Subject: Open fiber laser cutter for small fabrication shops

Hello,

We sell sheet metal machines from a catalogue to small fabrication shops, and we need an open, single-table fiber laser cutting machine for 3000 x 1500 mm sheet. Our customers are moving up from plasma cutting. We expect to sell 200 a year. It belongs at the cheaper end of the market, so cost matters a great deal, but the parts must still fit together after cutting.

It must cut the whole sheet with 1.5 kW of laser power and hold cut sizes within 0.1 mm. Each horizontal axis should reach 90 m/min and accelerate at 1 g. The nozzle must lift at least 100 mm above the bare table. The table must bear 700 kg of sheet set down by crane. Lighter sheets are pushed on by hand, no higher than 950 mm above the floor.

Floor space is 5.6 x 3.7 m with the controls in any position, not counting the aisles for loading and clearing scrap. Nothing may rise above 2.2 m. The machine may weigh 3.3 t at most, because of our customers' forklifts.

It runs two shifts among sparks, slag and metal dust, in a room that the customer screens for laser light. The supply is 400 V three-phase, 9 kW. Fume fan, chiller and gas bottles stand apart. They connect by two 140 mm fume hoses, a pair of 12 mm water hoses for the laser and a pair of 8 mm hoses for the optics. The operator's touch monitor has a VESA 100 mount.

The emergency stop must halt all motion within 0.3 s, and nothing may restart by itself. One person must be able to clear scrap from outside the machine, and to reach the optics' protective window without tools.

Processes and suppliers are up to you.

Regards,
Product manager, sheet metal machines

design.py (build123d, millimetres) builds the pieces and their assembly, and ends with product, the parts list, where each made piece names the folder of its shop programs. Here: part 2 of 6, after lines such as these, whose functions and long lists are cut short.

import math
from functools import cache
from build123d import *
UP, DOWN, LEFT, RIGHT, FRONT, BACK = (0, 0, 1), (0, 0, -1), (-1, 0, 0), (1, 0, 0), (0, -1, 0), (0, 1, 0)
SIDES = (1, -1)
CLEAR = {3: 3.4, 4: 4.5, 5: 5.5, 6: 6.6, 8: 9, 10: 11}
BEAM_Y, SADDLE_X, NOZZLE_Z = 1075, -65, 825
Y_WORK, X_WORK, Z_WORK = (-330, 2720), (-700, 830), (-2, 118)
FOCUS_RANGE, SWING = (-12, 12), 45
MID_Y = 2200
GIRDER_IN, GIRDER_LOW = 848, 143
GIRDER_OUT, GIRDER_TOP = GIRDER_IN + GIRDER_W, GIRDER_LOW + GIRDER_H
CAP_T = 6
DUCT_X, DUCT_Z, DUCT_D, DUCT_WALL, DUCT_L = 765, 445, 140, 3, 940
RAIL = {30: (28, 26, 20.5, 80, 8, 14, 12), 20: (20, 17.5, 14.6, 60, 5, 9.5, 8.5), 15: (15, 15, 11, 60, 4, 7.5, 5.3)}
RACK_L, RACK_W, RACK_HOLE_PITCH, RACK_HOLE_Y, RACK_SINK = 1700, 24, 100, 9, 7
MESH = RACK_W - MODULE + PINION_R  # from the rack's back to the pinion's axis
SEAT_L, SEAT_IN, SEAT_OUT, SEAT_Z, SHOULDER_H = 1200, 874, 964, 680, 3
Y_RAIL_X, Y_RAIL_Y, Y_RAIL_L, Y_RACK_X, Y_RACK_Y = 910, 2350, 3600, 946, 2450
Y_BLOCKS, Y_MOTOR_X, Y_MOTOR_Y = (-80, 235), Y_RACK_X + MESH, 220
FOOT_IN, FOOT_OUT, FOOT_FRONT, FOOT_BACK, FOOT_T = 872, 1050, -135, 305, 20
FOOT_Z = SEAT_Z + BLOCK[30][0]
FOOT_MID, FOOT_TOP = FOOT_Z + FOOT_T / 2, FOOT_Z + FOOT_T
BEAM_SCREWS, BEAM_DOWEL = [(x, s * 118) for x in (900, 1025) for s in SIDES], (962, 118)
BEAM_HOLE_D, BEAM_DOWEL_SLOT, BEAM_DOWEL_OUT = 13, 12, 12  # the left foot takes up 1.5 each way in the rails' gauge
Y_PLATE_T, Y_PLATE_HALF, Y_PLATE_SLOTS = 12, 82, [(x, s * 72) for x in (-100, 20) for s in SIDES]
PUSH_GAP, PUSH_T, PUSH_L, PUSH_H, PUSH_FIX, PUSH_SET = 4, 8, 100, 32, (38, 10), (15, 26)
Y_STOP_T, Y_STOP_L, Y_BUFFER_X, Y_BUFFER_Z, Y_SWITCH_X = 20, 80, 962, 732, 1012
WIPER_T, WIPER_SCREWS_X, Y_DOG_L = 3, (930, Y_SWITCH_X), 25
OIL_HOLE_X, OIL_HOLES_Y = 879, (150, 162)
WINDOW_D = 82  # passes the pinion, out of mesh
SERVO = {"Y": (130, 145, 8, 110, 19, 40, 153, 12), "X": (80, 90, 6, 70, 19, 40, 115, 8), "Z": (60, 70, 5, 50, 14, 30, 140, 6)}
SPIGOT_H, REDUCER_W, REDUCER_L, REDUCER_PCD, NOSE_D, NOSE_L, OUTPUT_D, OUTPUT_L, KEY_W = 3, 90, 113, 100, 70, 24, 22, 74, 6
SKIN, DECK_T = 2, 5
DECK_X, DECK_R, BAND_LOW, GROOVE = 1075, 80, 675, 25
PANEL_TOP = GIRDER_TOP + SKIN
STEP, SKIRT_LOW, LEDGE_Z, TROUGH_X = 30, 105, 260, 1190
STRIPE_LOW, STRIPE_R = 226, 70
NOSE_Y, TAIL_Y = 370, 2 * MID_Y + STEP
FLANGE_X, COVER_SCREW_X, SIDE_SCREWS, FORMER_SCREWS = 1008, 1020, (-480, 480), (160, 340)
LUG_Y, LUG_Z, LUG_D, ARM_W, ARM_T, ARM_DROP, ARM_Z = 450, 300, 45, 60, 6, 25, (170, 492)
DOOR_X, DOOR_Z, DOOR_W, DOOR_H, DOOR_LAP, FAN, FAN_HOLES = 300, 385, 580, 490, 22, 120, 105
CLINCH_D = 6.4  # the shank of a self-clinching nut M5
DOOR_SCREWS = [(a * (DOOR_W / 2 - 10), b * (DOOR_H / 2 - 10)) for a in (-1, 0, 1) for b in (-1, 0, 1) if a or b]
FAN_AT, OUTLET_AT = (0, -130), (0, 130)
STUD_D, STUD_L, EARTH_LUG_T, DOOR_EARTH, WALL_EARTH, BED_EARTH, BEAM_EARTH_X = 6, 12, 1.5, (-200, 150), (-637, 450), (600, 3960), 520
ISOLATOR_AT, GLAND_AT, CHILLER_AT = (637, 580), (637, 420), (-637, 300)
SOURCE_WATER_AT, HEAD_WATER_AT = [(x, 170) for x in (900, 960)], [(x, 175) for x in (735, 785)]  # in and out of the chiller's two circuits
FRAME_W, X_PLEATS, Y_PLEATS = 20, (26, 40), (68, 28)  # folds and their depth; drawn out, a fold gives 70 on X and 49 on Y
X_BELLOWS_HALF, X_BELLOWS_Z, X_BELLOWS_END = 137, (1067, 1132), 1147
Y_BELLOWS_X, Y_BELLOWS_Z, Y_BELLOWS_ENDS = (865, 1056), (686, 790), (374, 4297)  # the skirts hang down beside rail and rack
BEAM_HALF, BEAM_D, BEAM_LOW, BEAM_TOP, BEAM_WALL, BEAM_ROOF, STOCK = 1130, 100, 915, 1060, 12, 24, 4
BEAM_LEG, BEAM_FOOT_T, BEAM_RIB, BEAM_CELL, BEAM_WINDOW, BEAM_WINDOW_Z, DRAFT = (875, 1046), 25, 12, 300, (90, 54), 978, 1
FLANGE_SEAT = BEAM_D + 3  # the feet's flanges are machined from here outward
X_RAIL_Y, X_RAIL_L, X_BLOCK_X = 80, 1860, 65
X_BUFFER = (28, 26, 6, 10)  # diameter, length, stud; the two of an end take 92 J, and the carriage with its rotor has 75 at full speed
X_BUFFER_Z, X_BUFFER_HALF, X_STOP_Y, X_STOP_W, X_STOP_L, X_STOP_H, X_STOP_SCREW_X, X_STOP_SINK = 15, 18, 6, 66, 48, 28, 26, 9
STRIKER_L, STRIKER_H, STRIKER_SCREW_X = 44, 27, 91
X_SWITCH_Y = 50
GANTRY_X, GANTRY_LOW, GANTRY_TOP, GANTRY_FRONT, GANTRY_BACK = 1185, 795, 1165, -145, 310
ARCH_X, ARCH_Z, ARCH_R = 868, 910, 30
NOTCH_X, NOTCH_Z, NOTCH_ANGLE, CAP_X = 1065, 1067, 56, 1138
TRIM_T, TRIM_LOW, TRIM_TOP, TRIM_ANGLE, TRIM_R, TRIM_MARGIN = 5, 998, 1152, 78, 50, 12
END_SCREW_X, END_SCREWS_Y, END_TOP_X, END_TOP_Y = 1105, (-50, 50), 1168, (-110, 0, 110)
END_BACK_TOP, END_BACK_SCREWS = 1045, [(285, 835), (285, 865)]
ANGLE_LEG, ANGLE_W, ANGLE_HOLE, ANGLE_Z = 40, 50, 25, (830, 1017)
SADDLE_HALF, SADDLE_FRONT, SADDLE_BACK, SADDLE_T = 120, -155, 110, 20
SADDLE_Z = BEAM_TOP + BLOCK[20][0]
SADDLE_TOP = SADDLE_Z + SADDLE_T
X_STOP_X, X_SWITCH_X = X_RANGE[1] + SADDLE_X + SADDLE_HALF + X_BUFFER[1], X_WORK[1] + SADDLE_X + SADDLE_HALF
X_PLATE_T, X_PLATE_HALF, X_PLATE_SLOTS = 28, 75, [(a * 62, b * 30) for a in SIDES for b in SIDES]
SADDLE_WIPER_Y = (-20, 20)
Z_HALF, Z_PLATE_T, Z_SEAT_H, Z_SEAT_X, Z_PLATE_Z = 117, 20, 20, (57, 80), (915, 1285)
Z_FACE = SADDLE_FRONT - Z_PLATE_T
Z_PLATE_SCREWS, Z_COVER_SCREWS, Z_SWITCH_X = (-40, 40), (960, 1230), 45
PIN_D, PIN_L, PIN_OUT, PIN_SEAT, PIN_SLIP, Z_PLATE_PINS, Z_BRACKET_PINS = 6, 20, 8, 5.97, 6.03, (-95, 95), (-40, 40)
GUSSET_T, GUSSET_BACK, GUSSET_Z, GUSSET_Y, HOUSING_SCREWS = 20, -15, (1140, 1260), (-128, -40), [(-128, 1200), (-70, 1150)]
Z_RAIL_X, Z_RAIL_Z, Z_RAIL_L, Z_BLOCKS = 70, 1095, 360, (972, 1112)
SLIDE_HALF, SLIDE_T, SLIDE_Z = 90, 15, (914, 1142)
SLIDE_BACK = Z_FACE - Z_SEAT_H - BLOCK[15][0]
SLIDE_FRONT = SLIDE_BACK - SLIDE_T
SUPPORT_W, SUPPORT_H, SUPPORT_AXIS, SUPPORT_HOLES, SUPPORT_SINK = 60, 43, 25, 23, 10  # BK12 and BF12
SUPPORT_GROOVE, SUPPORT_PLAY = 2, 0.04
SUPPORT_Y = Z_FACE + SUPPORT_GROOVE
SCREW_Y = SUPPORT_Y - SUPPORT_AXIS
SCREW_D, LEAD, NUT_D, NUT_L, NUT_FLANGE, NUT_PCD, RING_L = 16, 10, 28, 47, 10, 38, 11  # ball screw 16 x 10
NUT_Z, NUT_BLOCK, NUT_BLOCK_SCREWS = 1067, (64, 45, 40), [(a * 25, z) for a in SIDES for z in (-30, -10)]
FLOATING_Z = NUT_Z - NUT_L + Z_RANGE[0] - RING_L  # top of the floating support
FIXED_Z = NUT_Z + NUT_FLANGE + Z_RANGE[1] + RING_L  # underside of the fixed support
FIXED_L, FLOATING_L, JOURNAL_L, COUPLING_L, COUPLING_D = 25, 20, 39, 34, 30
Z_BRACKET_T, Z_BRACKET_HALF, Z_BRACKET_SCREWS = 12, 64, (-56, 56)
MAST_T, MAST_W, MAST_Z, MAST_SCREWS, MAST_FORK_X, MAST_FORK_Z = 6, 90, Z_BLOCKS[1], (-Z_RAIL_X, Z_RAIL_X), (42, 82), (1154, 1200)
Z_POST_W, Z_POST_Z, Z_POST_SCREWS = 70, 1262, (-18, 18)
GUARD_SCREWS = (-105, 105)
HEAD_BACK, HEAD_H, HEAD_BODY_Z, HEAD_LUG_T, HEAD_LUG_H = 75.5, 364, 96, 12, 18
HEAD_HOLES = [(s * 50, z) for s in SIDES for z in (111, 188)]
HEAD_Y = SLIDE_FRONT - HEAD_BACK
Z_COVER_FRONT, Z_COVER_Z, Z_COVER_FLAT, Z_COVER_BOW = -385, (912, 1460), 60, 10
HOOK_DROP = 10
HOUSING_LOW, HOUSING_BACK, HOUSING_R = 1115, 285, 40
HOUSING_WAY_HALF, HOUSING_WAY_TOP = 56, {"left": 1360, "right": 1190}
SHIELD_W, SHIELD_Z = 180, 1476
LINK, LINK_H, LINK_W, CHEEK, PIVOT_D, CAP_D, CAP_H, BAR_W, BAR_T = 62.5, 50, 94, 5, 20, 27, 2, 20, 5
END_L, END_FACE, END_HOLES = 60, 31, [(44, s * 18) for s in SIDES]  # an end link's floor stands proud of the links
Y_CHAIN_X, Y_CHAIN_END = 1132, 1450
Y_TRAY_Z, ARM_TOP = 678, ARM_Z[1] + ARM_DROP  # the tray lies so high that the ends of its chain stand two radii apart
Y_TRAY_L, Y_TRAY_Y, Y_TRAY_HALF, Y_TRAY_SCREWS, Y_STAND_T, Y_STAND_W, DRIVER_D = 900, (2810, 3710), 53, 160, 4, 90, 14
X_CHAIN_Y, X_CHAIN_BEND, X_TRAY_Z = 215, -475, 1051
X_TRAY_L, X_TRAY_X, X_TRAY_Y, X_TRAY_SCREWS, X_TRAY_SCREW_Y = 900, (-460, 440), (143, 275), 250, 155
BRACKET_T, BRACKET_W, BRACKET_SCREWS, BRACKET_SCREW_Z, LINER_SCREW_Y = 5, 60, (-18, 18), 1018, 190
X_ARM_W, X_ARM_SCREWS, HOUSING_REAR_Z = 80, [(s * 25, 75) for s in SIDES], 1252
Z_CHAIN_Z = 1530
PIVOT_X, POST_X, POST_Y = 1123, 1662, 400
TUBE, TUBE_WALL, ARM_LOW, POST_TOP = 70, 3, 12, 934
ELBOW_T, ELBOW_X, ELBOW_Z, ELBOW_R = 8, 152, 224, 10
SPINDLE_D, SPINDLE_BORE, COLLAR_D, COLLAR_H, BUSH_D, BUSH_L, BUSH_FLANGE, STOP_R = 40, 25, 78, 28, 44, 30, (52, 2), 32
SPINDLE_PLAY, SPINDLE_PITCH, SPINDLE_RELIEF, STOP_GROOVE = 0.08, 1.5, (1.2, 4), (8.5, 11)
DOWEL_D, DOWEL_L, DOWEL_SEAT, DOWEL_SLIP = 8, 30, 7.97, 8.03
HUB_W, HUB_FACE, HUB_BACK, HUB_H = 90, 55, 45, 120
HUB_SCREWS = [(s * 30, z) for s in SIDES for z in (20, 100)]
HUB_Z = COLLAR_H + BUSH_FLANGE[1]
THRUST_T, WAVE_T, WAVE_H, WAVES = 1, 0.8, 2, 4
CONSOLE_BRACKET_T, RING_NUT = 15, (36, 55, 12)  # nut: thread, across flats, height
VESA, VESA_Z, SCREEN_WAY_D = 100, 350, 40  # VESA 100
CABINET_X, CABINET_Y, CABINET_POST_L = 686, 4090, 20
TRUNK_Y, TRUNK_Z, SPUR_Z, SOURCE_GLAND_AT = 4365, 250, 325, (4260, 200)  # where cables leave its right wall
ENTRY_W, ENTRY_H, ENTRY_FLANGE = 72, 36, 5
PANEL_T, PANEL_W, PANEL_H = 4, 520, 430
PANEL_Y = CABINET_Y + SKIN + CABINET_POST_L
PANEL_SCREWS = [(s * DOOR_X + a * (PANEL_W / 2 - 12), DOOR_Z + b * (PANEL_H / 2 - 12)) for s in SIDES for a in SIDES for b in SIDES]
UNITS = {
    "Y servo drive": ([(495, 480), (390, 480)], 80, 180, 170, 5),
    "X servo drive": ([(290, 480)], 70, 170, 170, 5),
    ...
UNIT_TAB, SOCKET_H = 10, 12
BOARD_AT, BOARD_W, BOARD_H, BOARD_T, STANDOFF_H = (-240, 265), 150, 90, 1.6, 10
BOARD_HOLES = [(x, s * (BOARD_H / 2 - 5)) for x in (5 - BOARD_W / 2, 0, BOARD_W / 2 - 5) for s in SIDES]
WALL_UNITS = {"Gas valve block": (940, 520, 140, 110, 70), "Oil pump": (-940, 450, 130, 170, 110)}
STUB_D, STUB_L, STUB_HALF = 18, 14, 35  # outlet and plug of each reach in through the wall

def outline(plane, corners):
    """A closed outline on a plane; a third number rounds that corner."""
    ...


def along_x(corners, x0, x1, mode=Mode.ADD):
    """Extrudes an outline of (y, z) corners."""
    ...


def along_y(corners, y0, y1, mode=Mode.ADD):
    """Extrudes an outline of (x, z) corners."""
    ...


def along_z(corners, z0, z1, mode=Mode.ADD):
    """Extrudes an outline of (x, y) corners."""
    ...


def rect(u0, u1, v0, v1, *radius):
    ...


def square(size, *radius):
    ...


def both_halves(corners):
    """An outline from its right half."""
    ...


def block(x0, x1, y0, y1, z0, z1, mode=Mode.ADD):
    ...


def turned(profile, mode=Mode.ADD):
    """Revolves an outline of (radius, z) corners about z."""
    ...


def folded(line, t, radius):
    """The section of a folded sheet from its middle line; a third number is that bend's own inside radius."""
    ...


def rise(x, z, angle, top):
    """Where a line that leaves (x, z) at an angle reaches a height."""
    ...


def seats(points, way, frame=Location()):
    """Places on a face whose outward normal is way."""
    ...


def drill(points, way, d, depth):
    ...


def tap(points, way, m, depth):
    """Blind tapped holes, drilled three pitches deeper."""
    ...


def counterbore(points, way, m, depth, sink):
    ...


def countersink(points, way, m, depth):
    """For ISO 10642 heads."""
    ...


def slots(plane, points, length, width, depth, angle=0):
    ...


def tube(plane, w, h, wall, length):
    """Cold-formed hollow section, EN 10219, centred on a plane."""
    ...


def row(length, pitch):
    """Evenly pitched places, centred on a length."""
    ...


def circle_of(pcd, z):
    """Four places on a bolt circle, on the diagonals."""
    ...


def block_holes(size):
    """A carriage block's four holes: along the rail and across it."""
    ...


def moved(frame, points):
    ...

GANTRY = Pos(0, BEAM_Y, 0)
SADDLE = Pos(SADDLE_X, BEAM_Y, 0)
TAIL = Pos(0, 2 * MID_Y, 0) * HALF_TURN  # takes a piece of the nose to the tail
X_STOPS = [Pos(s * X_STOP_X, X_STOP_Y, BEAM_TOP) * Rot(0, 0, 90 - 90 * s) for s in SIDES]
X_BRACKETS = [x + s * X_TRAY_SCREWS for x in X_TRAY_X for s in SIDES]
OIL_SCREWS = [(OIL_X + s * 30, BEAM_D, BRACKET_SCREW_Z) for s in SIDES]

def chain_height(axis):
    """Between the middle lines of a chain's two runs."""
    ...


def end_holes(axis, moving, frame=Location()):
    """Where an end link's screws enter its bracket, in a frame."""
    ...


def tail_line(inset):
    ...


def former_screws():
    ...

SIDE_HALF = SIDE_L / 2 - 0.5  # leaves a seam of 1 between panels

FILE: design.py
@cache
def make_side_stripe():
    with BuildPart() as stripe:
        along_x(rect(-SIDE_HALF, SIDE_HALF, 0, LEDGE_Z - STRIPE_LOW), -SKIN, 0)
    return stripe.part


@cache
def make_trough_liner():
    top, face = PANEL_TOP - SKIN / 2, DECK_X - SKIN / 2
    with BuildPart() as liner:
        along_y(folded([(FLANGE_X, top), (face, top), (face, top - 50)], SKIN, SKIN), -SIDE_HALF, SIDE_HALF)
        drill([(COVER_SCREW_X, y, PANEL_TOP) for y in SIDE_SCREWS], UP, CLEAR[6], SKIN)
    return liner.part


@cache
def make_trough_panel():
    face, low = TROUGH_X - SKIN / 2, SKIRT_LOW + SKIN / 2
    with BuildPart() as panel:
        along_y(folded([(face, PANEL_TOP), (face, low), (face - 25, low)], SKIN, SKIN), -SIDE_HALF, SIDE_HALF)
        drill([(TROUGH_X, s * LUG_Y, z) for s in SIDES for z in ARM_Z], RIGHT, 7.5, SKIN)
    return panel.part


@cache
def make_y_chain_tray():
    """A driver reaches the screws of its stands through the floor"""
    inner, outer, floor = Y_CHAIN_X - Y_TRAY_HALF, Y_CHAIN_X + Y_TRAY_HALF, Y_TRAY_Z + SKIN / 2
    with BuildPart() as tray:
        along_y(folded([(inner, floor + 30), (inner, floor), (outer, floor), (outer, floor + 30)], SKIN, SKIN), -Y_TRAY_L / 2, Y_TRAY_L / 2)
        drill([(Y_CHAIN_X, s * Y_TRAY_SCREWS, Y_TRAY_Z + SKIN) for s in SIDES], UP, DRIVER_D, SKIN)
        drill(end_holes("Y", False, Pos(0, Y_TRAY_Y[0], 0)), UP, CLINCH_D, SKIN)
    return tray.part


@cache
def make_y_tray_stand():
    """Carries the Y chain's tray on a trough arm"""
    t, web = Y_STAND_T, (Y_STAND_T - ARM_W) / 2
    with BuildPart() as stand:
        along_x(folded([(web, Y_TRAY_Z - ARM_TOP), (web, t / 2), (ARM_W / 2, t / 2)], t, t), -Y_STAND_W / 2, Y_STAND_W / 2)
        drill([(0, 0, t)], UP, CLEAR[6], t)
    return stand.part


@cache
def make_tail_top():
    """Its tongue is the cabinet's roof"""
    front, rail = 2 * MID_Y - NOSE_Y, 2 * MID_Y - 90
    inner = both_halves([(FLANGE_X, front), (FLANGE_X, rail, 5), (CABINET_X, rail, 5), (CABINET_X, CABINET_Y, 2 * SKIN)])
    with BuildPart() as top:
        along_z(tail_line(0) + inner, GIRDER_TOP, PANEL_TOP)
        drill(moved(TAIL, former_screws()), UP, CLEAR[6], SKIN)
    return top.part


@cache
def make_cabinet_wall():
    """Three sides of the cabinet; the rear wall is the fourth"""
    x, front, back = CABINET_X - SKIN / 2, CABINET_Y + SKIN / 2, TAIL_Y - SKIN
    with BuildPart() as wall:
        along_z(folded([(-x, back), (-x, front), (x, front), (x, back)], SKIN, SKIN), GIRDER_LOW + SKIN, GIRDER_TOP)
        for z in (TRUNK_Z, SPUR_Z):
            along_x(rect(TRUNK_Y - ENTRY_W / 2, TRUNK_Y + ENTRY_W / 2, z - ENTRY_H / 2, z + ENTRY_H / 2, 4), CABINET_X - SKIN, CABINET_X, Mode.SUBTRACT)
        drill([(CABINET_X, *SOURCE_GLAND_AT)], RIGHT, 32.5, SKIN)
    return wall.part


@cache
def make_cabinet_floor():
    with BuildPart() as floor:
        along_z(both_halves([(CABINET_X, TAIL_Y - SKIN), (CABINET_X, CABINET_Y, 2 * SKIN)]), GIRDER_LOW, GIRDER_LOW + SKIN)
    return floor.part


@cache
def make_tail_bottom():
    with BuildPart() as bottom:
        along_z(tail_line(SKIN) + tail_line(45)[::-1], SKIRT_LOW, SKIRT_LOW + SKIN)
    return bottom.part


def wall_unit_screws(name, y):
    x, z, _, h, _ = WALL_UNITS[name]
    return [(x, y, z + s * (h + UNIT_TAB) / 2) for s in SIDES]


def stubs(name, y):
    """A wall unit's outlet, and its plug."""
    x, z = WALL_UNITS[name][:2]
    return [(x - s * STUB_HALF, y, z) for s in SIDES]


def rear_wall(side, unit):
    """One half of the rear wall, with its service opening, the way out for a fume duct and the seat of a unit"""
    half, x = slice(None, 2) if side < 0 else slice(None, 1, -1), side * DOOR_X
    with BuildPart() as wall:
        along_z(tail_line(0)[half] + [(0, TAIL_Y), (0, TAIL_Y - SKIN)] + tail_line(SKIN)[half][::-1], SKIRT_LOW, GIRDER_TOP)
        w, h = DOOR_W / 2 - DOOR_LAP, DOOR_H / 2 - DOOR_LAP
        along_y(rect(x - w, x + w, DOOR_Z - h, DOOR_Z + h, 10), TAIL_Y - SKIN, TAIL_Y, Mode.SUBTRACT)
        drill([(x + u, TAIL_Y, DOOR_Z + v) for u, v in DOOR_SCREWS], BACK, CLINCH_D, SKIN)
        drill([(side * DUCT_X, TAIL_Y, DUCT_Z)], BACK, DUCT_D + 8, SKIN)
        drill(wall_unit_screws(unit, TAIL_Y), BACK, CLEAR[4], SKIN)
        drill(stubs(unit, TAIL_Y), BACK, STUB_D + 2, SKIN)
    return wall.part


@cache
def make_rear_wall_left():
    with BuildPart() as wall:
        add(rear_wall(-1, "Oil pump"))
        drill([(CHILLER_AT[0], TAIL_Y, CHILLER_AT[1])], BACK, 16.25, SKIN)
        drill([(WALL_EARTH[0], TAIL_Y, WALL_EARTH[1])], BACK, STUD_D, SKIN)
    return wall.part


@cache
def make_rear_wall_right():
    with BuildPart() as wall:
        add(rear_wall(1, "Gas valve block"))
        drill([(ISOLATOR_AT[0], TAIL_Y, ISOLATOR_AT[1])], BACK, 22.5, SKIN)
        drill([(GLAND_AT[0], TAIL_Y, GLAND_AT[1])], BACK, 32.5, SKIN)
        drill([(x, TAIL_Y, z) for x, z in SOURCE_WATER_AT + HEAD_WATER_AT], BACK, 20.5, SKIN)
    return wall.part


@cache
def make_step_plate():
    """Closes the left recess at the tail"""
    with BuildPart() as plate:
        along_y(rect(0, STEP, 0, GIRDER_TOP - LEDGE_Z + 10), 0, SKIN)
    return plate.part


def fan_screws(y, at=FAN_AT):
    return [(at[0] + a * FAN_HOLES / 2, y, at[1] + b * FAN_HOLES / 2) for a in SIDES for b in SIDES]


@cache
def make_service_panel():
    """The fan blows in below and the air leaves above, each through a filter"""
    with BuildPart() as panel:
        along_y(rect(-DOOR_W / 2, DOOR_W / 2, -DOOR_H / 2, DOOR_H / 2, 8), 0, SKIN)
        slots(Plane.XZ, [(x, z + v) for x, z in (FAN_AT, OUTLET_AT) for v in row(110, 11)], 92, 6, SKIN)
        drill([(u, SKIN, v) for u, v in DOOR_SCREWS], BACK, CLEAR[5], SKIN)
        drill(fan_screws(SKIN) + fan_screws(SKIN, OUTLET_AT), BACK, CLEAR[4], SKIN)
        drill([(DOOR_EARTH[0], SKIN, DOOR_EARTH[1])], BACK, STUD_D, SKIN)
    return panel.part


def unit_screws(name):
    places, _, h, _, _ = UNITS[name]
    return [(x, PANEL_Y + PANEL_T, z + s * (h + UNIT_TAB) / 2) for x, z in places for s in SIDES]


BOARD = Plane((BOARD_AT[0], PANEL_Y + PANEL_T + STANDOFF_H, BOARD_AT[1]), x_dir=LEFT, z_dir=BACK).location


def mounting_panel(side):
    """Carries the units behind one service opening, and goes in through it."""
    x, face = side * DOOR_X, PANEL_Y + PANEL_T
    with BuildPart() as panel:
        along_y(rect(x - PANEL_W / 2, x + PANEL_W / 2, DOOR_Z - PANEL_H / 2, DOOR_Z + PANEL_H / 2, 6), PANEL_Y, face)
        drill([(u, face, z) for u, z in PANEL_SCREWS if u * side > 0], BACK, CLEAR[6], PANEL_T)
        drill([point for name in UNITS for point in unit_screws(name) if point[0] * side > 0], BACK, 4, PANEL_T)
    return panel.part


@cache
def make_mounting_panel():
    """For what runs on 400 V"""
    return mounting_panel(1)


@cache
def make_control_panel():
    """For what runs on 24 V"""
    with BuildPart() as panel:
        add(mounting_panel(-1))
        drill(moved(BOARD, [(u, v, -STANDOFF_H) for u, v in BOARD_HOLES]), BACK, 3, PANEL_T)
    return panel.part


@cache
def make_terminal_board():
    """Joins the motion card to the limit switches, the chiller's alarm and the gas valves"""
    with BuildPart() as board:
        along_z(rect(-BOARD_W / 2, BOARD_W / 2, -BOARD_H / 2, BOARD_H / 2), 0, BOARD_T)
        drill([(u, v, BOARD_T) for u, v in BOARD_HOLES], UP, 3.2, BOARD_T)
    return board.part


# ---------------------------------------------------------------- gantry

def drafted(corners, half, radius=0):
    """A part of the casting, drawn both ways from the parting at y = 0."""
    with BuildPart() as part:
        extrude(outline(Plane.XZ, corners), half, taper=DRAFT)
        if radius:
            fillet(part.faces().sort_by(Axis.Y)[0].edges(), radius)
        mirror(about=Plane.XZ)
    return part.part


@cache
def beam_blank():
    """The crossbeam's outside as cast, with stock on its top and under its feet"""
    inner, outer = BEAM_LEG
    top, sole, flange = BEAM_TOP + SHOULDER_H + STOCK, FOOT_TOP - STOCK - 1, FOOT_TOP + BEAM_FOOT_T + STOCK
    with BuildPart() as blank:
        add(drafted(both_halves([(inner, BEAM_LOW, 25), (inner, sole), (outer, sole), (outer, BEAM_LOW, 25), (BEAM_HALF, BEAM_LOW, 10), (BEAM_HALF, top, 5)]), BEAM_D))
        for s in SIDES:
            add(drafted(rect(s * inner, s * outer, sole, flange), -FOOT_FRONT))
        fillet([edge for edge in blank.edges() if abs(abs(edge.center().Y) - BEAM_D) < 0.01 and abs(edge.center().Z - flange) < 3], FLANGE_SEAT - BEAM_D - 0.5)
    return blank.part


@cache
def beam_cores(reach=BEAM_D + 1):
    """Seven cells between ribs; each core stands on a print through a window in both walls"""
    (inner, outer), (w, h), t = BEAM_LEG, BEAM_WINDOW, BEAM_WALL
    low, high, half, sole = BEAM_LOW + t, BEAM_TOP - BEAM_ROOF, (BEAM_CELL - BEAM_RIB) / 2, FOOT_TOP + BEAM_FOOT_T
    start = 2.5 * BEAM_CELL + BEAM_RIB / 2
    end_cell = [(start, low, 12), (inner + t, low, 30), (inner + t, sole, 12), (outer - t, sole, 12), (outer - t, low, 30), (BEAM_HALF - t, low, 12), (BEAM_HALF - t, high, 12), (start, high, 12)]
    cells = [(rect(x - half, x + half, low, high, 12), [(x, BEAM_WINDOW_Z)]) for x in row(5 * BEAM_CELL, BEAM_CELL)]
    cells += [([(s * x, *rest) for x, *rest in end_cell], [(s * (inner + outer) / 2, z) for z in (BEAM_WINDOW_Z, sole + 70)]) for s in SIDES]
    cores = []
    for cell, windows in cells:
        with BuildPart() as core:
            add(drafted(cell, BEAM_D - t, 5))
            for x, z in windows:
                add(drafted(rect(x - w / 2, x + w / 2, z - h / 2, z + h / 2, 12), reach))
        cores.append(core.part)
    return cores


def x_rail_screws(z):
    return [(x, s * X_RAIL_Y, z) for s in SIDES for x in row(X_RAIL_L, RAIL[20][3])]


def x_stop_screws(z):
    return [point for at in X_STOPS for point in moved(at, [(X_STOP_SCREW_X, s * X_BUFFER_HALF, z) for s in SIDES])]


def beam_screws(z):
    return [(s * x, y, z) for s in SIDES for x, y in BEAM_SCREWS]


def end_screws(z):
    return [(s * END_SCREW_X, y, z) for s in SIDES for y in END_SCREWS_Y]


@cache
def make_crossbeam():
    """Sand-cast hollow beam on two legs; rails and rack lie on its top, against one shoulder"""
    reach, flange = BEAM_HALF + 1, FOOT_TOP + BEAM_FOOT_T
    rail_side = RAIL[20][0] / 2 - X_RAIL_Y
    with BuildPart() as beam:
        add(beam_blank())
        add(beam_cores(), mode=Mode.SUBTRACT)
        block(-reach, reach, -150, 150, BEAM_TOP, BEAM_TOP + 20, Mode.SUBTRACT)
        block(-X_RAIL_L / 2, X_RAIL_L / 2, rail_side, -MESH, BEAM_TOP, BEAM_TOP + SHOULDER_H)
        drill([(s * X_SWITCH_X, X_SWITCH_Y, BEAM_TOP) for s in SIDES], UP, 12, BEAM_ROOF + 2)
        block(-reach, reach, -150, 150, FOOT_TOP - 20, FOOT_TOP, Mode.SUBTRACT)
        tap(x_rail_screws(BEAM_TOP), UP, 5, 13)
        tap([(x, RACK_HOLE_Y - MESH, BEAM_TOP) for x in row(RACK_L, RACK_HOLE_PITCH)] + end_screws(BEAM_TOP), UP, 6, 15)
        tap(x_stop_screws(0), UP, 8, 18)
        for s in SIDES:
            block(-reach, reach, s * FLANGE_SEAT, s * 150, flange, flange + 2 * STOCK, Mode.SUBTRACT)  # seats for the screws' heads
        drill(beam_screws(flange), UP, BEAM_HOLE_D, BEAM_FOOT_T)
        drill([(s * BEAM_DOWEL[0], BEAM_DOWEL[1], FOOT_TOP) for s in SIDES], DOWN, DOWEL_SEAT, BEAM_FOOT_T)
        drill([(x + d, BEAM_D, BRACKET_SCREW_Z) for x in X_BRACKETS for d in BRACKET_SCREWS] + OIL_SCREWS + [(BEAM_EARTH_X, BEAM_D, BRACKET_SCREW_Z)], BACK, 6, BEAM_WALL)
    return beam.part


def y_block_screws(z):
    return [(Y_RAIL_X + v, y + u, z) for y in Y_BLOCKS for u, v in block_holes(30)]


def foot_plate():
    """Joins two rail blocks, the beam's foot and the motor plate"""
    with BuildPart() as plate:
        along_z(rect(FOOT_IN, FOOT_OUT, FOOT_FRONT, FOOT_BACK, 3), FOOT_Z, FOOT_TOP)
        counterbore(y_block_screws(FOOT_TOP), UP, 8, FOOT_T, 8.6)
        drill([(x, y, FOOT_TOP) for x, y in BEAM_SCREWS], UP, 10, FOOT_T)
        drill([(OIL_HOLE_X, y, FOOT_TOP) for y in OIL_HOLES_Y], UP, 5.5, FOOT_T)
        drill([(Y_MOTOR_X, Y_MOTOR_Y, FOOT_TOP)], UP, WINDOW_D, FOOT_T)
        drill([(Y_MOTOR_X + u, Y_MOTOR_Y + v, FOOT_TOP) for u, v in Y_PLATE_SLOTS], UP, 8, FOOT_T)
        tap([(FOOT_OUT, Y_MOTOR_Y + s * PUSH_FIX[0], FOOT_MID) for s in SIDES], RIGHT, 6, 12)
        tap([(x, FOOT_FRONT, FOOT_MID) for x in WIPER_SCREWS_X], FRONT, 5, 10)
        tap([(x, FOOT_BACK, FOOT_MID) for x in WIPER_SCREWS_X], BACK, 5, 10)
    return plate.part


@cache
def make_foot_plate_right():
    """Locates the beam both ways."""
    with BuildPart() as plate:
        add(foot_plate())
        drill([(*BEAM_DOWEL, FOOT_TOP)], UP, DOWEL_SLIP, FOOT_T)
    return plate.part


@cache
def make_foot_plate_left():
    """Its slot locates the beam along the bed only."""
    with BuildPart() as plate:
        add(mirror(foot_plate(), Plane.YZ, mode=Mode.PRIVATE))
        slots(Plane.XY.offset(FOOT_TOP), [(-BEAM_DOWEL[0], BEAM_DOWEL[1])], BEAM_DOWEL_SLOT, DOWEL_SLIP, FOOT_T)
    return plate.part


def reducer_seat(t):
    """Pilot bore with its lead-in, and four screws from below."""
    turned([(0, 0), (NOSE_D / 2 + 0.02, 0), (NOSE_D / 2 + 0.02, t - 0.5), (NOSE_D / 2 + 0.52, t), (0, t)], Mode.SUBTRACT)
    counterbore(circle_of(REDUCER_PCD, 0), DOWN, 6, t, t - 5.5)


@cache
def make_y_motor_plate():
    """Slides on its slots to set the mesh"""
    with BuildPart() as plate:
        along_z(rect(-115, FOOT_OUT - PUSH_GAP - Y_MOTOR_X, -Y_PLATE_HALF, Y_PLATE_HALF, 3), 0, Y_PLATE_T)
        reducer_seat(Y_PLATE_T)
        slots(Plane.XY.offset(Y_PLATE_T), Y_PLATE_SLOTS, 13, CLEAR[8], Y_PLATE_T)
    return plate.part


@cache
def make_push_plate():
    """Its two set screws push a motor plate toward the rack"""
    with BuildPart() as plate:
        along_x(rect(-PUSH_L / 2, PUSH_L / 2, 0, PUSH_H, 3), 0, PUSH_T)
        countersink([(PUSH_T, s * PUSH_FIX[0], PUSH_FIX[1]) for s in SIDES], RIGHT, 6, PUSH_T)
        drill([(PUSH_T, s * PUSH_SET[0], PUSH_SET[1]) for s in SIDES], RIGHT, 6, PUSH_T)
    return plate.part


@cache
def make_y_bellows_plate():
    """Takes a bellows' end and meets the buffer; its notch passes over rail, rack and limit switch"""
    (x0, x1), (z0, z1), skirt, clear = Y_BELLOWS_X, Y_BELLOWS_Z, Y_PLEATS[1] - 2, SEAT_Z + RAIL[30][1] + 4
    with BuildPart() as plate:
        along_y(rect(x0, x1, z0, z1 + 2, 3), -WIPER_T / 2, WIPER_T / 2)
        block(x0 + skirt, x1 - skirt, -WIPER_T, WIPER_T, z0, clear, Mode.SUBTRACT)
        block(Y_SWITCH_X - 10, Y_SWITCH_X + 10, -WIPER_T, WIPER_T, z0, FOOT_Z, Mode.SUBTRACT)
        drill([(x, WIPER_T / 2, FOOT_MID) for x in WIPER_SCREWS_X], BACK, CLEAR[5], WIPER_T)
    return plate.part


@cache
def make_x_stop():
    """Holds two buffers"""
    with BuildPart() as stop:
        along_z(rect(0, X_STOP_L, -X_STOP_W / 2, X_STOP_W / 2), 0, X_STOP_H)
        counterbore([(X_STOP_SCREW_X, s * X_BUFFER_HALF, X_STOP_H) for s in SIDES], UP, 8, X_STOP_H, X_STOP_SINK)
        tap([(0, s * X_BUFFER_HALF, X_BUFFER_Z) for s in SIDES], LEFT, X_BUFFER[2], X_BUFFER[3] + 2)
    return stop.part


@cache
def make_fascia():
    notch = rise(NOTCH_X, NOTCH_Z, NOTCH_ANGLE, GANTRY_TOP)
    half = [(ARCH_X, ARCH_Z, ARCH_R), (ARCH_X, GANTRY_LOW), (GANTRY_X, GANTRY_LOW), (GANTRY_X, GANTRY_TOP, 2 * SKIN), notch, (NOTCH_X, NOTCH_Z, 3)]
    with BuildPart() as fascia:
        along_y(both_halves(half), GANTRY_FRONT, GANTRY_FRONT + SKIN)
    return fascia.part


@cache
def make_fascia_trim():
    low = rise(GANTRY_X, TRIM_TOP, TRIM_ANGLE, TRIM_LOW)
    half = [(*low, TRIM_R), (GANTRY_X, TRIM_TOP), rise(NOTCH_X + TRIM_MARGIN, NOTCH_Z, NOTCH_ANGLE, TRIM_TOP), (NOTCH_X + TRIM_MARGIN, NOTCH_Z, 12)]
    with BuildPart() as trim:
        along_y(both_halves(half), GANTRY_FRONT - TRIM_T, GANTRY_FRONT)
    return trim.part


@cache
def make_arch_liner():
    """Lines the beam's underside and the inside of both legs; behind the beam it hangs from the tray brackets."""
    x, z = ARCH_X + SKIN / 2, ARCH_Z + SKIN / 2
    with BuildPart() as liner:
        along_y(folded([(-x, GANTRY_LOW), (-x, z), (x, z), (x, GANTRY_LOW)], SKIN, ARCH_R), GANTRY_FRONT + SKIN, GANTRY_BACK - SKIN)
        for s in SIDES:
            drill([(s * ARCH_X, y, z) for y, z in END_BACK_SCREWS], (-s, 0, 0), CLEAR[5], SKIN)
        drill([(u, LINER_SCREW_Y, ARCH_Z) for u in X_BRACKETS], DOWN, CLEAR[5], SKIN)
    return liner.part


@cache
def make_end_bracket():
    """Holds fascia, end cover and the outer end of an X bellows"""
    x, low, top, half = X_BELLOWS_END + WIPER_T / 2, BEAM_TOP + WIPER_T / 2, GANTRY_TOP - SKIN - WIPER_T / 2, -GANTRY_FRONT - SKIN
    with BuildPart() as bracket:
        along_y(folded([(END_SCREW_X - 15, low), (x, low), (x, top), (GANTRY_X - 5, top)], WIPER_T, WIPER_T), -half, half)
        drill([(END_SCREW_X, y, low + WIPER_T / 2) for y in END_SCREWS_Y], UP, CLEAR[6], WIPER_T)
        drill([(END_TOP_X, y, GANTRY_TOP - SKIN) for y in END_TOP_Y], UP, CLINCH_D, WIPER_T)
    return bracket.part


# Three angles a side take the end cover's lower screws: one on the fascia, two on the end back
ANGLES = [Pos(s * (GANTRY_X - SKIN), y, z) * Rot(180 * (y > 0), 0, 0) * Rot(0, 90 - 90 * s, 0) for s in SIDES
          for y, z in [(GANTRY_FRONT + SKIN, ANGLE_Z[0]), *[(GANTRY_BACK - SKIN, z) for z in ANGLE_Z]]]
ANGLE_SCREWS = [at * seat for at in ANGLES for seat in seats([(SKIN, ANGLE_HOLE, 0)], RIGHT)]


@cache
def make_cover_angle():
    t = BRACKET_T
    with BuildPart() as angle:
        along_z(folded([(-ANGLE_LEG, t / 2), (-t / 2, t / 2), (-t / 2, ANGLE_LEG)], t, t), -ANGLE_W / 2, ANGLE_W / 2)
        drill([(0, ANGLE_HOLE, 0)], RIGHT, 5, t)
    return angle.part


def end_back():
    """Back of the right end housing; it stays on when the cover comes off"""
    x, back = ARCH_X + 1.5 * SKIN, GANTRY_BACK - SKIN / 2
    with BuildPart() as wall:
        along_z(folded([(x, back - 45), (x, back), (GANTRY_X - SKIN - 0.5, back)], SKIN, SKIN), GANTRY_LOW, END_BACK_TOP)
        drill([(x + SKIN / 2, y, z) for y, z in END_BACK_SCREWS], RIGHT, CLINCH_D, SKIN)
    return wall.part


def end_cover():
    """Side and cap of the right end housing."""
    x, top = GANTRY_X - SKIN / 2, GANTRY_TOP - SKIN / 2
    with BuildPart() as cover:
        along_y(folded([(x, GANTRY_LOW), (x, top), (CAP_X, top)], SKIN, SKIN), GANTRY_FRONT + SKIN, GANTRY_BACK)
        drill([(END_TOP_X, y, GANTRY_TOP) for y in END_TOP_Y], UP, CLEAR[5], SKIN)
        drill([tuple(at.position) for at in ANGLE_SCREWS[:3]], RIGHT, CLEAR[5], SKIN)
    return cover.part


Y_CHAIN_TOP = Y_TRAY_Z + SKIN + END_FACE + chain_height("Y")  # the middle of the upper run


def cable_way(wider):
    """Where the Y chain's cables enter the end housing."""
    return rect(Y_CHAIN_X - 38 - wider, Y_CHAIN_X + 38 + wider, Y_CHAIN_TOP - 22 - wider, Y_CHAIN_TOP + 40 + wider, 6 + wider)


@cache
def make_end_back_right():
    with BuildPart() as wall:
        add(end_back())
        along_y(cable_way(0), GANTRY_BACK - SKIN, GANTRY_BACK, Mode.SUBTRACT)
    return wall.part


@cache
def make_end_back_left():
    with BuildPart() as wall:
        add(mirror(end_back(), Plane.YZ, mode=Mode.PRIVATE))
    return wall.part


@cache
def make_end_cover_right():
    return end_cover()


@cache
def make_end_cover_left():
    with BuildPart() as cover:
        add(mirror(end_cover(), Plane.YZ, mode=Mode.PRIVATE))
    return cover.part


@cache
def make_y_chain_bracket():
    """Tows the Y chain"""
    y, z = GANTRY_BACK + BRACKET_T / 2, Y_CHAIN_TOP - END_FACE - BRACKET_T / 2
    with BuildPart() as bracket:
        along_x(folded([(y, z - 60), (y, z), (y + 37, z)], BRACKET_T, BRACKET_T), Y_CHAIN_X - 45, Y_CHAIN_X + 45)
        drill(end_holes("Y", True, GANTRY), UP, 5, BRACKET_T)
    return bracket.part


@cache
def make_tray_bracket():
    """Carries the X chain's tray above and the arch liner below"""
    y, z, low = BEAM_D + BRACKET_T / 2, X_TRAY_Z - BRACKET_T / 2, ARCH_Z + SKIN + BRACKET_T / 2
    with BuildPart() as bracket:
        along_x(folded([(LINER_SCREW_Y + 12, low), (y, low), (y, z), (X_TRAY_Y[1], z)], BRACKET_T, BRACKET_T), -BRACKET_W / 2, BRACKET_W / 2)
        drill([(x, BEAM_D + BRACKET_T, BRACKET_SCREW_Z) for x in BRACKET_SCREWS], BACK, CLEAR[6], BRACKET_T)
        drill([(x, X_TRAY_SCREW_Y, X_TRAY_Z) for x in BRACKET_SCREWS], UP, 5, BRACKET_T)
        drill([(0, LINER_SCREW_Y, ARCH_Z + SKIN)], DOWN, 5, BRACKET_T)
    return bracket.part


@cache
def make_x_chain_tray():
    (front, back), floor = X_TRAY_Y, X_TRAY_Z + SKIN / 2
    with BuildPart() as tray:
        along_x(folded([(front, floor + 30), (front, floor), (back, floor), (back, floor + 30)], SKIN, SKIN), -X_TRAY_L / 2, X_TRAY_L / 2)
        drill([(s * X_TRAY_SCREWS + x, X_TRAY_SCREW_Y, X_TRAY_Z + SKIN) for s in SIDES for x in BRACKET_SCREWS], UP, CLEAR[5], SKIN)
        drill(end_holes("X", False, GANTRY * Pos(X_TRAY_X[1], 0, 0)), UP, CLINCH_D, SKIN)
    return tray.part


# ---------------------------------------------------------------- saddle and Z axis

GUSSET_X = Z_HALF - GUSSET_T / 2
SADDLE_MID = SADDLE_Z + SADDLE_T / 2


def x_block_screws(z):
    return [(a * X_BLOCK_X + u, b * X_RAIL_Y + v, z) for a in SIDES for b in SIDES for u, v in block_holes(20)]


def striker_screws(z):
    return [(a * STRIKER_SCREW_X, X_STOP_Y + b * X_BUFFER_HALF, z) for a in SIDES for b in SIDES]

@cache
def make_saddle():
    with BuildPart() as saddle:
        along_z(rect(-SADDLE_HALF, SADDLE_HALF, SADDLE_FRONT, SADDLE_BACK, 3), SADDLE_Z, SADDLE_TOP)
        counterbore(x_block_screws(SADDLE_TOP), UP, 5, SADDLE_T, 5.3)
        drill([(0, 0, SADDLE_TOP)], UP, WINDOW_D, SADDLE_T)
        drill([(x, y, SADDLE_TOP) for x, y in X_PLATE_SLOTS], UP, 8, SADDLE_T)
        counterbore([(s * GUSSET_X, y, SADDLE_Z) for s in SIDES for y in GUSSET_Y], DOWN, 6, SADDLE_T, 7)
        drill(striker_screws(SADDLE_TOP), UP, 8, SADDLE_T)
        tap([(x, SADDLE_FRONT, SADDLE_MID) for x in Z_PLATE_SCREWS], FRONT, 8, 17)
        drill([(x, SADDLE_FRONT, SADDLE_MID) for x in Z_PLATE_PINS], FRONT, PIN_SEAT, PIN_L - PIN_OUT + 3)
        tap([(s * PUSH_FIX[0], SADDLE_BACK, SADDLE_MID) for s in SIDES], BACK, 6, 12)
        tap([(x, SADDLE_BACK, SADDLE_MID) for x in GUARD_SCREWS], BACK, 5, 10)
        for s in SIDES:
            tap([(s * SADDLE_HALF, y, SADDLE_MID) for y in SADDLE_WIPER_Y], (s, 0, 0), 5, 10)
    return saddle.part


@cache
def make_x_motor_plate():
    with BuildPart() as plate:
        along_z(rect(-X_PLATE_HALF, X_PLATE_HALF, -48, SADDLE_BACK - PUSH_GAP, 3), 0, X_PLATE_T)
        reducer_seat(X_PLATE_T)
        slots(Plane.XY.offset(X_PLATE_T), X_PLATE_SLOTS, 13, CLEAR[8], X_PLATE_T, 90)
        tap([(x, y, X_PLATE_T) for x, y in X_ARM_SCREWS], UP, 6, 12)
    return plate.part


@cache
def make_x_striker():
    """Hangs under an end of the saddle, beside the rack, and meets the buffers."""
    with BuildPart() as striker:
        along_z(rect(SADDLE_HALF - STRIKER_L, SADDLE_HALF, -X_STOP_W / 2, X_STOP_W / 2), -STRIKER_H, 0)
        counterbore([(STRIKER_SCREW_X, s * X_BUFFER_HALF, -STRIKER_H) for s in SIDES], DOWN, 8, STRIKER_H, X_STOP_SINK)
    return striker.part


@cache
def make_x_bellows_plate():
    """Its notch passes over rails, rack, buffers and limit switch."""
    (z0, z1), half, t = X_BELLOWS_Z, X_BELLOWS_HALF, WIPER_T
    with BuildPart() as plate:
        along_x(both_halves([(half, z1, 3), (half, z0 - 3), (96, z0 - 3), (96, SADDLE_Z + 1, 2)]), -t / 2, t / 2)
        drill([(t / 2, y, SADDLE_MID) for y in SADDLE_WIPER_Y], RIGHT, CLEAR[5], t)
    return plate.part


@cache
def make_saddle_guard():
    """Closes the gap under the saddle's back, behind rack and pinion."""
    half, low, notch = SADDLE_HALF - 2, BEAM_TOP + 2, PUSH_L / 2 + 2
    with BuildPart() as guard:
        along_y(both_halves([(half, low, 3), (half, SADDLE_TOP, 3), (notch, SADDLE_TOP), (notch, SADDLE_Z - 2, 2)]), SADDLE_BACK, SADDLE_BACK + SKIN)
        drill([(x, SADDLE_BACK + SKIN, SADDLE_MID) for x in GUARD_SCREWS], BACK, CLEAR[5], SKIN)
    return guard.part


@cache
def make_gusset():
    top, half = Z_PLATE_Z[1] - 5, GUSSET_T / 2
    with BuildPart() as gusset:
        along_x([(SADDLE_FRONT, SADDLE_TOP), (GUSSET_BACK, SADDLE_TOP), (GUSSET_BACK, SADDLE_TOP + 30), (SADDLE_FRONT + 30, top), (SADDLE_FRONT, top)], -half, half)
        tap([(0, SADDLE_FRONT, z) for z in GUSSET_Z], FRONT, 6, 14)
        tap([(0, y, SADDLE_TOP) for y in GUSSET_Y], DOWN, 6, 14)
        drill([(half, y, z) for y, z in HOUSING_SCREWS], RIGHT, 5, GUSSET_T)
    return gusset.part


def z_rail_screws(y):
    return [(s * Z_RAIL_X, y, Z_RAIL_Z + z) for s in SIDES for z in row(Z_RAIL_L, RAIL[15][3])]


def support_screws(y):
    return [(s * SUPPORT_HOLES, y, z) for s in SIDES for z in (FIXED_Z + FIXED_L / 2, FLOATING_Z - FLOATING_L / 2)]


# The slide's top edge reaches the upper switch, and leaves the lower one
Z_SWITCHES_AT = [(s * Z_SWITCH_X, Z_FACE, SLIDE_Z[1] + travel) for s, travel in zip(SIDES, Z_WORK[::-1])]


@cache
def make_z_plate():
    """Two raised seats lift the rails over the ball screw; their shoulders and the supports' groove are cut in one set-up."""
    middle, seat, groove = SADDLE_FRONT - Z_PLATE_T / 2, Z_FACE - Z_SEAT_H, (SUPPORT_W + SUPPORT_PLAY) / 2
    with BuildPart() as plate:
        block(-Z_HALF, Z_HALF, Z_FACE, SADDLE_FRONT, *Z_PLATE_Z)
        block(-groove, groove, Z_FACE, SUPPORT_Y, *Z_PLATE_Z, Mode.SUBTRACT)
        for s in SIDES:
            block(s * Z_SEAT_X[0], s * Z_SEAT_X[1], seat, Z_FACE, *Z_PLATE_Z)
            block(s * Z_SEAT_X[0], s * (Z_RAIL_X - RAIL[15][0] / 2), seat - SHOULDER_H, seat, *Z_PLATE_Z)
            tap([(s * Z_HALF, middle, z) for z in Z_COVER_SCREWS], (s, 0, 0), 5, 10)
        tap(z_rail_screws(seat), FRONT, 4, 12)
        drill(support_screws(Z_FACE) + [(x, Z_FACE, Z_POST_Z) for x in Z_POST_SCREWS], FRONT, 6, Z_PLATE_T)
        counterbore([(x, Z_FACE, SADDLE_MID) for x in Z_PLATE_SCREWS], FRONT, 8, Z_PLATE_T, 9)
        drill([(x, Z_FACE, SADDLE_MID) for x in Z_PLATE_PINS], FRONT, PIN_SLIP, Z_PLATE_T)
        counterbore([(s * GUSSET_X, Z_FACE, z) for s in SIDES for z in GUSSET_Z], FRONT, 6, Z_PLATE_T, 7)
        drill(Z_SWITCHES_AT, FRONT, 12, Z_PLATE_T)
        tap([(x, middle, Z_PLATE_Z[1]) for x in Z_BRACKET_SCREWS], UP, 6, 15)
        drill([(x, middle, Z_PLATE_Z[1]) for x in Z_BRACKET_PINS], UP, PIN_SEAT, PIN_L - PIN_OUT + 3)
    return plate.part


@cache
def make_z_motor_bracket():
    _, pcd, m, spigot, *_ = SERVO["Z"]
    t, r, y = Z_BRACKET_T, spigot / 2 + 0.02, SADDLE_FRONT - Z_PLATE_T / 2 - SCREW_Y
    with BuildPart() as bracket:
        along_z(rect(-Z_BRACKET_HALF, Z_BRACKET_HALF, -33, SADDLE_FRONT - SCREW_Y, 3), 0, t)
        turned([(0, 0), (r, 0), (r, t - 0.5), (r + 0.5, t), (0, t)], Mode.SUBTRACT)
        drill(circle_of(pcd, t), UP, m, t)
        drill([(x, y, t) for x in Z_BRACKET_SCREWS], UP, CLEAR[6], t)
        drill([(x, y, t) for x in Z_BRACKET_PINS], UP, PIN_SLIP, t)
    return bracket.part


def z_block_screws(y):
    return [(s * Z_RAIL_X + v, y, z + u) for s in SIDES for z in Z_BLOCKS for u, v in block_holes(15)]


def head_pins(y):
    """The head's lower lugs stand on two pins, so that it goes back square."""
    return [(x, y, NOZZLE_Z + z - HEAD_LUG_H / 2 - PIN_D / 2) for x, z in HEAD_HOLES[::2]]


@cache
def make_z_slide():
    with BuildPart() as slide:
        along_y(rect(-SLIDE_HALF, SLIDE_HALF, *SLIDE_Z, 5), SLIDE_FRONT, SLIDE_BACK)
        counterbore(z_block_screws(SLIDE_FRONT), FRONT, 4, SLIDE_T, 7.3)
        counterbore([(x, SLIDE_FRONT, NUT_Z + z) for x, z in NUT_BLOCK_SCREWS], FRONT, 5, SLIDE_T, 6)
        drill([(x, SLIDE_FRONT, NOZZLE_Z + z) for x, z in HEAD_HOLES] + [(x, SLIDE_FRONT, MAST_Z) for x in MAST_SCREWS], FRONT, 6, SLIDE_T)
        drill(head_pins(SLIDE_FRONT), FRONT, PIN_SEAT, SLIDE_T)
    return slide.part


@cache
def make_nut_block():
    (w, d, h), front, r = NUT_BLOCK, SLIDE_BACK - SCREW_Y, NUT_D / 2 + 0.02
    with BuildPart() as nut_block:
        along_z(rect(-w / 2, w / 2, front, front + d), -h, 0)
        turned([(0, -h), (r, -h), (r, -0.5), (r + 0.5, 0), (0, 0)], Mode.SUBTRACT)
        tap(circle_of(NUT_PCD, 0), UP, 5, 12)
        tap([(x, front, z) for x, z in NUT_BLOCK_SCREWS], FRONT, 5, 12)
    return nut_block.part


MAST_FACE = HEAD_Y + END_FACE


@cache
def make_chain_mast():
    """Lifts the Z chain's front end with the slide; its fork stands astride the head."""
    low, high = SLIDE_FRONT - MAST_T / 2, MAST_FACE + MAST_T / 2
    (inner, outer), (crotch, top), foot = MAST_FORK_X, MAST_FORK_Z, MAST_Z - 14
    fork = both_halves([(MAST_W / 2, top), (outer, crotch), (outer, foot, 5), (inner, foot, 5), (inner, crotch, 5)])
    with BuildPart() as mast:
        along_x(folded([(low, top), (low, 1330), (high, 1330 + low - high), (high, Z_CHAIN_Z - 28)], MAST_T, MAST_T), -MAST_W / 2, MAST_W / 2)
        along_y(fork, SLIDE_FRONT - MAST_T, SLIDE_FRONT)
        drill([(x, SLIDE_FRONT - MAST_T, MAST_Z) for x in MAST_SCREWS], FRONT, CLEAR[6], MAST_T)
        drill(end_holes("Z", True, SADDLE), FRONT, 5, MAST_T)
    return mast.part


@cache
def make_chain_shield():
    """Rides over the Z cover's opening."""
    with BuildPart() as shield:
        along_z(rect(-SHIELD_W / 2, SHIELD_W / 2, HEAD_Y - 45, MAST_FACE + 30, 8), SHIELD_Z, SHIELD_Z + SKIN)
        along_z(rect(-LINK_W / 2 - 1, LINK_W / 2 + 1, HEAD_Y - LINK_H / 2 - 2, MAST_FACE + MAST_T), SHIELD_Z, SHIELD_Z + SKIN, Mode.SUBTRACT)
    return shield.part


@cache
def make_x_chain_arm():
    """Tows the X chain, and steadies the back of the housing."""
    t = ARM_T
    low, y, top, back = SADDLE_TOP + X_PLATE_T + t / 2, 100, end_holes("X", True)[0][2] - t / 2, HOUSING_BACK - SKIN - t / 2
    with BuildPart() as arm:
        along_x(folded([(55, low), (y, low), (y, top), (back, top), (back, HOUSING_REAR_Z - 14)], t, t), -X_ARM_W / 2, X_ARM_W / 2)
        drill([(x, v, low + t / 2) for x, v in X_ARM_SCREWS], UP, CLEAR[6], t)
        drill(end_holes("X", True, SADDLE), UP, 5, t)
        drill([(0, back + t / 2, HOUSING_REAR_Z)], BACK, 5, t)
    return arm.part


def z_cover_line(inset):
    x, front = Z_HALF + SKIN - inset, Z_COVER_FRONT + inset
    half = [(Z_COVER_FLAT, front), (x, front + Z_COVER_BOW), (x, SADDLE_FRONT)]
    return [(-u, v) for u, v in reversed(half)] + half


def z_cover_screws():
    return [(s, [(s * (Z_HALF + SKIN), SADDLE_FRONT - Z_PLATE_T / 2, z) for z in Z_COVER_SCREWS]) for s in SIDES]


@cache
def make_z_cover():
    """Hangs by hooked slots on four thumb screws: with these eased it lifts off, for the head's protective window."""
    y, r = SADDLE_FRONT - Z_PLATE_T / 2, CLEAR[5] / 2
    with BuildPart() as cover:
        along_z(folded(z_cover_line(SKIN / 2), SKIN, SKIN), *Z_COVER_Z)
        for z in Z_COVER_SCREWS:
            way = z - HOOK_DROP
            hook = [(SADDLE_FRONT, way - r), (y - r, way - r, 2), (y - r, z + r, 2.5), (y + r, z + r, 2.5), (y + r, way + r, 1), (SADDLE_FRONT, way + r)]
            along_x(hook, -Z_HALF - SKIN, Z_HALF + SKIN, Mode.SUBTRACT)
    return cover.part


@cache
def make_z_cover_lid():
    """Open to the back, so that the cover slides off past the mast"""
    x, front = Z_HALF, Z_COVER_FRONT + SKIN + Z_COVER_BOW
    half = [(Z_COVER_FLAT, Z_COVER_FRONT + SKIN + 0.3), (x, front + 0.3, 3), (x, SADDLE_FRONT), (66, SADDLE_FRONT), (66, HEAD_Y - 32, 10)]
    with BuildPart() as lid:
        along_z(both_halves(half), Z_COVER_Z[1] - SKIN, Z_COVER_Z[1])
    return lid.part


def housing_side(hand):
    """Its notch lets the X chain in on the left, and on the right passes over the cables on their way to that chain."""
    top = Z_COVER_Z[1]
    with BuildPart() as side:
        along_x([(SADDLE_FRONT, HOUSING_LOW), (HOUSING_BACK, HOUSING_LOW), (HOUSING_BACK, top, HOUSING_R), (SADDLE_FRONT, top)], -SKIN / 2, SKIN / 2)
        drill([(SKIN / 2, y, z) for y, z in HOUSING_SCREWS], RIGHT, CLEAR[5], SKIN)
        slots(Plane.YZ.offset(SKIN / 2), [(y + 30, z + 1290) for y in row(150, 50) for z in row(120, 14)], 40, 6, SKIN)
        along_x(rect(X_CHAIN_Y - HOUSING_WAY_HALF, X_CHAIN_Y + HOUSING_WAY_HALF, HOUSING_LOW - 20, HOUSING_WAY_TOP[hand], 8), -SKIN, SKIN, Mode.SUBTRACT)
    return side.part


@cache
def make_housing_side_right():
    return housing_side("right")


@cache
def make_housing_side_left():
    return housing_side("left")


Z_CHAIN_Y = HEAD_Y + chain_height("Z")  # the fixed leg


@cache
def make_housing_back():
    top, back = Z_COVER_Z[1] - SKIN / 2, HOUSING_BACK - SKIN / 2
    with BuildPart() as hood:
        along_x(folded([(SADDLE_FRONT, top), (back, top), (back, HOUSING_LOW)], SKIN, HOUSING_R - SKIN), -Z_HALF, Z_HALF)
        along_z(rect(-LINK_W / 2 - 6, LINK_W / 2 + 6, SADDLE_FRONT - 10, Z_CHAIN_Y + 40, 6), top - SKIN, top + SKIN, Mode.SUBTRACT)  # open to the front, so that it lifts off past the chain
        drill([(0, HOUSING_BACK, HOUSING_REAR_Z)], BACK, CLEAR[5], SKIN)
    return hood.part


@cache
def make_z_chain_post():
    """Holds the Z chain's fixed end from the back of the Z plate."""
    low, high = SADDLE_FRONT + MAST_T / 2, Z_CHAIN_Y - END_FACE - MAST_T / 2
    with BuildPart() as post:
        along_x(folded([(low, Z_POST_Z - 22), (low, 1305), (high, 1305 + high - low), (high, Z_CHAIN_Z - 28)], MAST_T, MAST_T), -Z_POST_W / 2, Z_POST_W / 2)
        drill([(x, SADDLE_FRONT + MAST_T, Z_POST_Z) for x in Z_POST_SCREWS], BACK, CLEAR[6], MAST_T)
        drill(end_holes("Z", False, SADDLE), BACK, 5, MAST_T)
    return post.part


# ---------------------------------------------------------------- console

ARM_BACK, ARM_SHORT = 40, 50  # the arm's end behind the pivot; both tubes stop short of the elbow's corner
ARM_L = POST_X - ARM_SHORT - PIVOT_X + ARM_BACK
POST_LOW = ARM_LOW + TUBE / 2 + ARM_SHORT


@cache
def make_console_bracket():
    with BuildPart() as bracket:
        along_y([(GIRDER_OUT - PIVOT_X, 0), (HUB_W / 2, 0, 8), (HUB_W / 2, HUB_H, 8), (GIRDER_OUT - PIVOT_X, HUB_H + 80)], 0, CONSOLE_BRACKET_T)
        drill([(x, 0, z) for x, z in HUB_SCREWS], FRONT, CLEAR[8], CONSOLE_BRACKET_T)
    return bracket.part


@cache
def make_pivot_hub():
    """Holds two bushes; the two arcs in its underside end the swing"""
    r = BUSH_D / 2
    with BuildPart() as hub:
        along_z(rect(-HUB_W / 2, HUB_W / 2, -HUB_BACK, HUB_FACE, 5), 0, HUB_H)
        turned([(0, 0), (r + 0.5, 0), (r, 0.5), (r, HUB_H - 0.5), (r + 0.5, HUB_H), (0, HUB_H)], Mode.SUBTRACT)
        with BuildSketch():
            with BuildLine(mode=Mode.PRIVATE):
                swing = CenterArc((0, 0), STOP_R, 90 - SWING, 2 * SWING)
            with PolarLocations(0, 2):
                SlotArc(swing, STOP_GROOVE[0])
        extrude(amount=STOP_GROOVE[1], mode=Mode.SUBTRACT)
        tap([(x, HUB_FACE, z) for x, z in HUB_SCREWS], BACK, 8, 17)
    return hub.part


SPINDLE_TOP = HUB_Z + HUB_H + BUSH_FLANGE[1]  # the upper bush's face
NUT_SEAT = SPINDLE_TOP + THRUST_T + WAVE_H
SPINDLE_L = NUT_SEAT + RING_NUT[2] + 2


@cache
def make_pivot_spindle():
    """Hollow for the cables; the nut seats on the shoulder, which sets the wave washer's squeeze"""
    bore, r, run, (deep, wide) = SPINDLE_BORE / 2, RING_NUT[0] / 2, (SPINDLE_D - SPINDLE_PLAY) / 2, SPINDLE_RELIEF
    with BuildPart() as spindle:
        turned([(bore, 0), (COLLAR_D / 2, 0), (COLLAR_D / 2, COLLAR_H), (run, COLLAR_H), (run, NUT_SEAT - 0.5), (run - 0.5, NUT_SEAT), (r - deep, NUT_SEAT),
                (r - deep, NUT_SEAT + wide), (r, NUT_SEAT + wide), (r, SPINDLE_L - deep), (r - deep, SPINDLE_L), (bore, SPINDLE_L)])
        drill([(0, s * STOP_R, COLLAR_H) for s in SIDES], UP, DOWEL_SEAT, COLLAR_H)
    return spindle.part


@cache
def make_console_arm():
    with BuildPart() as arm:
        tube(Plane.YZ, TUBE, TUBE, TUBE_WALL, ARM_L)
        drill([(ARM_BACK - ARM_L / 2, 0, TUBE / 2)], UP, SPINDLE_BORE, TUBE_WALL)  # cable way
    return arm.part


@cache
def make_console_post():
    with BuildPart() as post:
        tube(Plane.XY, TUBE, TUBE, TUBE_WALL, POST_TOP - POST_LOW)
    return post.part


@cache
def make_tube_cap():
    with BuildPart() as cap:
        along_z(square(TUBE, 2 * TUBE_WALL), 0, CAP_T)
        drill([(0, 0, CAP_T)], UP, SPINDLE_BORE, CAP_T)
    return cap.part


@cache
def make_elbow_cheek():
    x, low, high = TUBE / 2 + ELBOW_T, ARM_LOW - ELBOW_T, ARM_LOW + TUBE + ELBOW_T
    with BuildPart() as cheek:
        along_y([(-ELBOW_X, low), (x, low, ELBOW_R + ELBOW_T), (x, ELBOW_Z, 3), (-x, ELBOW_Z, 3), (-x, high, ELBOW_R), (-ELBOW_X, high, 3)], 0, ELBOW_T)
    return cheek.part


@cache
def make_elbow_back():
    x, z = (TUBE + ELBOW_T) / 2, ARM_LOW - ELBOW_T / 2
    with BuildPart() as back:
        along_y(folded([(-ELBOW_X, z), (x, z), (x, ELBOW_Z)], ELBOW_T, ELBOW_R), -TUBE / 2, TUBE / 2)
    return back.part


@cache
def make_elbow_throat():
    x, z = -(TUBE + ELBOW_T) / 2, ARM_LOW + TUBE + ELBOW_T / 2
    with BuildPart() as throat:
        along_y(folded([(-ELBOW_X, z), (x, z), (x, ELBOW_Z)], ELBOW_T, ELBOW_R), -TUBE / 2, TUBE / 2)
    return throat.part


def vesa_screws(y):
    return [(a * VESA / 2, y, VESA_Z + b * VESA / 2) for a in SIDES for b in SIDES]
